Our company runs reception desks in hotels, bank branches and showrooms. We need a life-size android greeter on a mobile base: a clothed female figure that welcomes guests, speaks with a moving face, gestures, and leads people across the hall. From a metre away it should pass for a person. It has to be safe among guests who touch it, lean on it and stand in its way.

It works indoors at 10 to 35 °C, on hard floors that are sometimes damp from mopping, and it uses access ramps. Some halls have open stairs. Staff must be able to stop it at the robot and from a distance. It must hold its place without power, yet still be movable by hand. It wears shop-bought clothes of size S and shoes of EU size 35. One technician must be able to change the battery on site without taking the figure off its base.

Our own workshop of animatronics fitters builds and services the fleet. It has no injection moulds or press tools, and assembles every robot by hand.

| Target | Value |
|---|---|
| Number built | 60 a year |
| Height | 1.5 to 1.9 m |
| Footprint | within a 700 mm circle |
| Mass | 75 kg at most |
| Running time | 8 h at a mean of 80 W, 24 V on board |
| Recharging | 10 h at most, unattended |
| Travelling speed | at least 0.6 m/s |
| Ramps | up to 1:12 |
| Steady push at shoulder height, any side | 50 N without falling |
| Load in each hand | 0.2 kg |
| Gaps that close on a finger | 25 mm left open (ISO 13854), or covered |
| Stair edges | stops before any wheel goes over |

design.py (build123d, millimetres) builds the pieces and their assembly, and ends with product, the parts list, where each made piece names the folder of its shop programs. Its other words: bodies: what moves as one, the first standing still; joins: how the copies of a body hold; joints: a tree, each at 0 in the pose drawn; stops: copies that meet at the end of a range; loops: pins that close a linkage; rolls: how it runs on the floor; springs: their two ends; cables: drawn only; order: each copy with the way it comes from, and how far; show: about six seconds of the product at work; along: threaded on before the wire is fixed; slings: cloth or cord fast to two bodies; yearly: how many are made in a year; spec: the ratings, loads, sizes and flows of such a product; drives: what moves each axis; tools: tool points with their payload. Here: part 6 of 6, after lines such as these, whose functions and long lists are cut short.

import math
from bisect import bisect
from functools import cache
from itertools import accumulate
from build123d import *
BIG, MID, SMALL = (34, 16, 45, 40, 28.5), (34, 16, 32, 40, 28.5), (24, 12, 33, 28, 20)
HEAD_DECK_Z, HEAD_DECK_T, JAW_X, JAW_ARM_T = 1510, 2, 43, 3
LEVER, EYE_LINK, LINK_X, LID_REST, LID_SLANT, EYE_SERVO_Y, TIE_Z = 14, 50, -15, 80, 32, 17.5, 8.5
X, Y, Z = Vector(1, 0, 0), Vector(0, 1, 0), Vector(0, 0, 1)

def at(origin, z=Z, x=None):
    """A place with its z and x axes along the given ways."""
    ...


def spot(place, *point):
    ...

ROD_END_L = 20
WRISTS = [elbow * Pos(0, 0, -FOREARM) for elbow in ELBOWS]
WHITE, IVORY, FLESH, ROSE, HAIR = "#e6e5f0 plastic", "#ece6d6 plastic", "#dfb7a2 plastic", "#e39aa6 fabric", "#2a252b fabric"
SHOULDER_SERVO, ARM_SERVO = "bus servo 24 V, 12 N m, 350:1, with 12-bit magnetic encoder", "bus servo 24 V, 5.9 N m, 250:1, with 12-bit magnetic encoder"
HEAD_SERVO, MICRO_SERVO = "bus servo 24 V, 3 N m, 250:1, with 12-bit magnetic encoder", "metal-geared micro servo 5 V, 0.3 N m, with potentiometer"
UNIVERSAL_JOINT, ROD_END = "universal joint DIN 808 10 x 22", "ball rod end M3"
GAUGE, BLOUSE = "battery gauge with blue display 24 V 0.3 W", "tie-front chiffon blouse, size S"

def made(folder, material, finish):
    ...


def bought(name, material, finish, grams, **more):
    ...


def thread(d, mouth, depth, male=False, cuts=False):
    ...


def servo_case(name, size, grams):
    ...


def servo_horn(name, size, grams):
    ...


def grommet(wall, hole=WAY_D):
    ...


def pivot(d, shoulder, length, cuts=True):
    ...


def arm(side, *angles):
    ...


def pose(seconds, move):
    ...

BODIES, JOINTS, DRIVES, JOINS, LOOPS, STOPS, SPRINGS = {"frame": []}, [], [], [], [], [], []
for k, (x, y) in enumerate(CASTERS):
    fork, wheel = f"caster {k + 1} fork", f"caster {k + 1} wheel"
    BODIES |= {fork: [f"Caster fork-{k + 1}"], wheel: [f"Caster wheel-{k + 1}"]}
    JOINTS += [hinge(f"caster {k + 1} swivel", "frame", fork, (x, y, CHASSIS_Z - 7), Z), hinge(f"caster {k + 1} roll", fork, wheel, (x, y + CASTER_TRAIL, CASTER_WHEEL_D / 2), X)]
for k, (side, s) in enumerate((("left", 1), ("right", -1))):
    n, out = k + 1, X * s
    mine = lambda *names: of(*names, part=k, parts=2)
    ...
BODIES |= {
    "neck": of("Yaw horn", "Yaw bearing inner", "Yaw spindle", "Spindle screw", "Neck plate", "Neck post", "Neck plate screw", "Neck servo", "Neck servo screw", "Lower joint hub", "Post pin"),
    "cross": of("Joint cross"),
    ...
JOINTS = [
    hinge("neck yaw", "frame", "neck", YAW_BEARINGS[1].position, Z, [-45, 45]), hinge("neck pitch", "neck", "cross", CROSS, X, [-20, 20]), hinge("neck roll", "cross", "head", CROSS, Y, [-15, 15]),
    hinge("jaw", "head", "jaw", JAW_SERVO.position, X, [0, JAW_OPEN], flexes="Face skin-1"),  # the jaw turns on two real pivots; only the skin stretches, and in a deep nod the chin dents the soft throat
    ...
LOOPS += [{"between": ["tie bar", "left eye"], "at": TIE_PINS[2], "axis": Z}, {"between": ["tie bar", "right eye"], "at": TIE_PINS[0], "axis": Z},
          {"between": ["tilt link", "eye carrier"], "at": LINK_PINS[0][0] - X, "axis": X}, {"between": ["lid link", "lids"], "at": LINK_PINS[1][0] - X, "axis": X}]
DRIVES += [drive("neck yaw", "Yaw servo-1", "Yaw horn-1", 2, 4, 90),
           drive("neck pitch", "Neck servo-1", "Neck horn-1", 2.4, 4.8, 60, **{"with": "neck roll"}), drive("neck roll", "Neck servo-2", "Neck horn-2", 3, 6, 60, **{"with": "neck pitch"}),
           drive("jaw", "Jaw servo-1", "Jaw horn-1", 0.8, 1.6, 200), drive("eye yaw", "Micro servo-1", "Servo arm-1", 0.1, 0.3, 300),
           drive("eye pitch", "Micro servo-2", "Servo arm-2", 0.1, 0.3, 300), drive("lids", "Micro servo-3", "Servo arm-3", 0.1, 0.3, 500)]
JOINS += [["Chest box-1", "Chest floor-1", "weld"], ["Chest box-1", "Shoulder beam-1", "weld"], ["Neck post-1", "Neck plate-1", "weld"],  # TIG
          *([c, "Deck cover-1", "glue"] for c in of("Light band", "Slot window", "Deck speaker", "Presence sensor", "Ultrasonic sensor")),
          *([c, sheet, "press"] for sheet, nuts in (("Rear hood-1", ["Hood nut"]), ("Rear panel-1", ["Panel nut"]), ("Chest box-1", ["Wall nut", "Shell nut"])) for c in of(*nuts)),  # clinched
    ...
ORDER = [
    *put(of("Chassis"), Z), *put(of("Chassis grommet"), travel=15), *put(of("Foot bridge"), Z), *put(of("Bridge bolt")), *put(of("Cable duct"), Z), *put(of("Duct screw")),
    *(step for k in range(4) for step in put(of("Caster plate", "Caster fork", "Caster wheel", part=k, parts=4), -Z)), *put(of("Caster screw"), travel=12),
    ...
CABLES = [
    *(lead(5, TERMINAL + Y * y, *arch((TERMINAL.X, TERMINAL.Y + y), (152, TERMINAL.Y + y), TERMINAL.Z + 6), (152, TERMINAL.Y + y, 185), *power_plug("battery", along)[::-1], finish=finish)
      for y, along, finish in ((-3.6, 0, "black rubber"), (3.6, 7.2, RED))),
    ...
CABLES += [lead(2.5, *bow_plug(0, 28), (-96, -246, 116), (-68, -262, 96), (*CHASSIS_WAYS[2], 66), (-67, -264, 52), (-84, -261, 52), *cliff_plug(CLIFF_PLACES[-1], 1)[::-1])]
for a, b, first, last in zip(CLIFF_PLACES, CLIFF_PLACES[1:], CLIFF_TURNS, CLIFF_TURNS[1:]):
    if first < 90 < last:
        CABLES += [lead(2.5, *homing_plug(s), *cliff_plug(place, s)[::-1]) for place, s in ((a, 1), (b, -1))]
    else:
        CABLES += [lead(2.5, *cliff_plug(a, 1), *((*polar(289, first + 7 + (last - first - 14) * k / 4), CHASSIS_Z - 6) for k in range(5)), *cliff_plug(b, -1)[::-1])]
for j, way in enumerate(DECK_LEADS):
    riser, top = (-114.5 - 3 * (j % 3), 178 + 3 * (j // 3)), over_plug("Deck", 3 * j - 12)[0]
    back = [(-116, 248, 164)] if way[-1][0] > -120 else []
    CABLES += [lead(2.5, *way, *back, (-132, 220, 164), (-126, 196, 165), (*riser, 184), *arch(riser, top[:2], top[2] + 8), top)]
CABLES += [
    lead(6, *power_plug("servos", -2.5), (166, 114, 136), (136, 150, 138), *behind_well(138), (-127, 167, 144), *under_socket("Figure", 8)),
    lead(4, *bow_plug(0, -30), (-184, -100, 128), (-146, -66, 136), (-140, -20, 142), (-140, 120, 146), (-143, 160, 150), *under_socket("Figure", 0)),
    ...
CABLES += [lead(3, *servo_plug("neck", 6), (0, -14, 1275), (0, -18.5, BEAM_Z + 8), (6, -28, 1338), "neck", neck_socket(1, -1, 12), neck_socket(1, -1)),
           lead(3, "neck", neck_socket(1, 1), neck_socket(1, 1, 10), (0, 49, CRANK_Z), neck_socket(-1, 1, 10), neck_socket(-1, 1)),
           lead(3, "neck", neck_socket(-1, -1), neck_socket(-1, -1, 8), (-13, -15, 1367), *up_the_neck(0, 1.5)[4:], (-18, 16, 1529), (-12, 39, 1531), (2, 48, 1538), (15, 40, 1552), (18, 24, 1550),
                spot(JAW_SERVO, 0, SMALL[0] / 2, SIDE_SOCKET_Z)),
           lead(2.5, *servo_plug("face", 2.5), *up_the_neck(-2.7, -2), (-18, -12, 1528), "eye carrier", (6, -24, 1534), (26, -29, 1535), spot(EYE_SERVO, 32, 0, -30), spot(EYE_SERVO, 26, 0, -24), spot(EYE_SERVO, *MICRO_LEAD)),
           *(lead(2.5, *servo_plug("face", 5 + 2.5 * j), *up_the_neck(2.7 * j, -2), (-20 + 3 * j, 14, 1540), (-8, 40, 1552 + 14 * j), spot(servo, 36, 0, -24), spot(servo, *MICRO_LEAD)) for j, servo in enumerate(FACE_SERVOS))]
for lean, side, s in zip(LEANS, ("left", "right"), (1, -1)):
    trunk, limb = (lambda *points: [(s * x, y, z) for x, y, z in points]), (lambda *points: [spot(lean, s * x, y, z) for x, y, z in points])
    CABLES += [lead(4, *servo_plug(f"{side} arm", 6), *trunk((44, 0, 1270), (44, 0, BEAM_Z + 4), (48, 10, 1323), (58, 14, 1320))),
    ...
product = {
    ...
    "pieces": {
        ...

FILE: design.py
        "Arm stocking": bought("foam-backed stretch arm sleeve 2 mm, size S", "fabric", "#dfb7a2 fabric", 35),
        "Left gaiter": bought("foam-backed stretch shoulder sleeve 2 mm, size S, left", "fabric", "#dfb7a2 fabric", 20),
        "Right gaiter": bought("foam-backed stretch shoulder sleeve 2 mm, size S, right", "fabric", "#dfb7a2 fabric", 20),
        "Yaw servo": servo_case(ARM_SERVO, MID, 155),
        "Yaw horn": servo_horn(ARM_SERVO, MID, 15),
        "Yaw servo screw, thread lock": {"bought": "ISO7380 M3x6"},
        "Yaw block": made("yaw_block", "aluminium 6061-T6", "aluminium"),
        "Yaw block screw": {"bought": "ISO4762 M4x12"},
        "Yaw bearing outer": {"bought": "BEARING 6805"},
        "Yaw bearing inner": {"bought": "BEARING 6805"},
        "Yaw spindle": made("yaw_spindle", "aluminium 6061-T6", "aluminium"),
        "Spindle screw, thread lock": {"bought": "ISO7380 M3x6"},
        "Neck plate": made("neck_plate", "stainless steel 304", "stainless steel"),
        "Neck post": made("neck_post", "stainless steel 304", "stainless steel"),
        "Neck plate screw, thread lock": {"bought": "ISO7380 M3x8"},
        "Neck servo": servo_case(HEAD_SERVO, SMALL, 62),
        "Neck horn": servo_horn(HEAD_SERVO, SMALL, 8),
        "Neck servo screw, thread lock": {"bought": "ISO10642 M3x8"},
        "Neck crank": made("neck_crank", "stainless steel 304", "stainless steel"),
        "Crank screw, thread lock": {"bought": "ISO7380 M3x6"},
        "Lower joint hub": bought(UNIVERSAL_JOINT, "steel", "blackened steel", 38),
        "Joint cross": bought(UNIVERSAL_JOINT, "steel", "steel", 10),
        "Upper joint hub": bought(UNIVERSAL_JOINT, "steel", "blackened steel", 38),
        "Post pin": {"bought": "ISO2338 4x22"},
        "Yoke pin": {"bought": "ISO2338 4x30"},
        "Rod ball": bought(ROD_END, "steel", "steel", 2),
        "Rod end": bought(ROD_END, "PA6", "black plastic", 2, threads=[thread(3, at((ROD_END_L, 0, 0), X), 11)]),
        "Push rod": {"bought": "ROD M3x100"},
        "Rod nut": {"bought": "ISO4032 M3"},
        "Crank ball screw, thread lock": {"bought": "ISO7380 M3x12"},
        "Yoke ball screw": {"bought": "TAPPING 2.9x19"},
        "Head yoke": made("head_yoke", "PA12", IVORY),
        "Head deck": made("head_deck", "aluminium 5052-H32", "aluminium"),
        "Head grommet": grommet(HEAD_DECK_T),
        "Yoke screw": {"bought": "TAPPING 2.9x16"},
        "Eye frame": made("eye_frame", "PA12", IVORY),
        "Jaw servo": servo_case(HEAD_SERVO, SMALL, 62),
        "Jaw horn": servo_horn(HEAD_SERVO, SMALL, 8),
        "Jaw servo screw, thread lock": {"bought": "ISO7380 M3x6"},
        "Jaw": made("jaw", "PA12", FLESH),
        "Jaw screw, thread lock": {"bought": "ISO7380 M3x6"},
        "Jaw pivot": pivot(3, 3.5, 6),
        "Micro servo": bought(MICRO_SERVO, "PA6", "#2b2f6b plastic", 13),
        "Servo arm": bought(MICRO_SERVO, "aluminium", "aluminium", 1, threads=[thread(2, Pos(LEVER, 0), 2)]),
        "Micro servo screw": {"bought": "TAPPING 2.2x9.5"},
        "Eye carrier": made("eye_carrier", "PA12", IVORY),
        "Eye axle": {"bought": "ISO2338 3x20"},
        "Eye bush": bought("sintered bronze bush 3 x 5 x 4", "sintered bronze", "bronze", 0.35),
        "Eyeball": made("eyeball", "resin", "white plastic"),
        "Iris": bought("iris cabochon 12.4 mm", "acrylic", "#2c1a1c plastic", 0.3),
        "Eye pin": {"bought": "ISO2338 2x20"},
        "Eyelids": made("eyelids", "PA12", "#b98a7c plastic"),
        "Lid screw": {"bought": "TAPPING 2.2x9.5"},
        "Tie bar": made("tie_bar", "PA12", IVORY),
        "Face link": made("face_link", "PA12", IVORY),
        "Link pivot": pivot(2, 2.3, 5),
        "Arm pivot, thread lock": pivot(2, 2.3, 2, False),
        "Skull front": made("skull_front", "PA12", IVORY),
        "Skull screw": {"bought": "TAPPING 2.9x9.5"},
        "Skull cap": made("skull_cap", "PA12", IVORY),
        "Cap screw": {"bought": "TAPPING 2.9x9.5"},
        "Upper teeth": made("upper_teeth", "PA12", "white plastic"),
        "Lower teeth": made("lower_teeth", "PA12", "white plastic"),
        "Lip anchor": made("lip_anchor", "PA12", FLESH),
        "Face skin": made("face_skin", "silicone", FLESH),
        "Left eyebrow": bought("lace eyebrow, left", "fabric", HAIR, 0.2),
        "Right eyebrow": bought("lace eyebrow, right", "fabric", HAIR, 0.2),
        "Wig": bought("long wig, synthetic fibre", "fabric", HAIR, 220),
        "Dress": bought("satin slip dress, size S", "fabric", "#bba380 fabric", 210),
        "Blouse": bought(BLOUSE, "fabric", ROSE, 70),
        "Blouse knot": bought(BLOUSE, "fabric", ROSE, 25),
        "Left sleeve": bought(BLOUSE, "fabric", ROSE, 30),
        "Right sleeve": bought(BLOUSE, "fabric", ROSE, 30),
        "Neckband": bought("neck scarf", "fabric", "#6b6a58 fabric", 20),
        "Pearl": bought("glass pearl 12 mm", "glass", "white plastic", 2),
    },
    "bodies": BODIES, "joins": JOINS, "joints": JOINTS, "stops": STOPS, "loops": LOOPS, "springs": SPRINGS, "drives": DRIVES, "cables": CABLES, "order": ORDER,
    "slings": [[cloth, f"{side} upper arm", f"{side} forearm"] for n, side in enumerate(("left", "right"), 1) for cloth in (f"{side.title()} sleeve-1", f"Arm stocking-{n}")]
    + [[f"{side.title()} gaiter-1", "frame", f"{side} upper arm"] for side in ("left", "right")],
    "tools": [{"on": f"{side} hand-1", "at": spot(wrist, 0, 0, -55), "payload_kg": 0.2} for side, wrist in zip(("Left", "Right"), WRISTS)],
    "rolls": {"along": -Y, "wheels": [["left wheel", "Hub motor rotor-1"], ["right wheel", "Hub motor rotor-2"], *([f"caster {n} roll", f"Caster wheel-{n}"] for n in (1, 2, 3, 4))]},
    "show": [
        pose(1.2, {"roll": 300, "neck yaw": -25, "eye yaw": -20}),
        pose(1.4, {**arm("right", 45, 15, 25, 95), "neck roll": 8, "jaw": 8}),
        pose(0.8, {"right arm twist": -20, "neck pitch": 10, "eye pitch": -10, "lids": 50}),
        pose(1.6, {**arm("right"), **arm("left", 25, 32, 40, 55), "neck yaw": 30, "eye yaw": 22, "jaw": 8}),
        pose(1.4, {**arm("left"), "neck yaw": 0, "eye yaw": 0, "roll": 0})],
    "spec": {"grams": 65000, "size": [616, 616, 1700], "volts": 24, "watts": 80, "run_hours": 8},
}
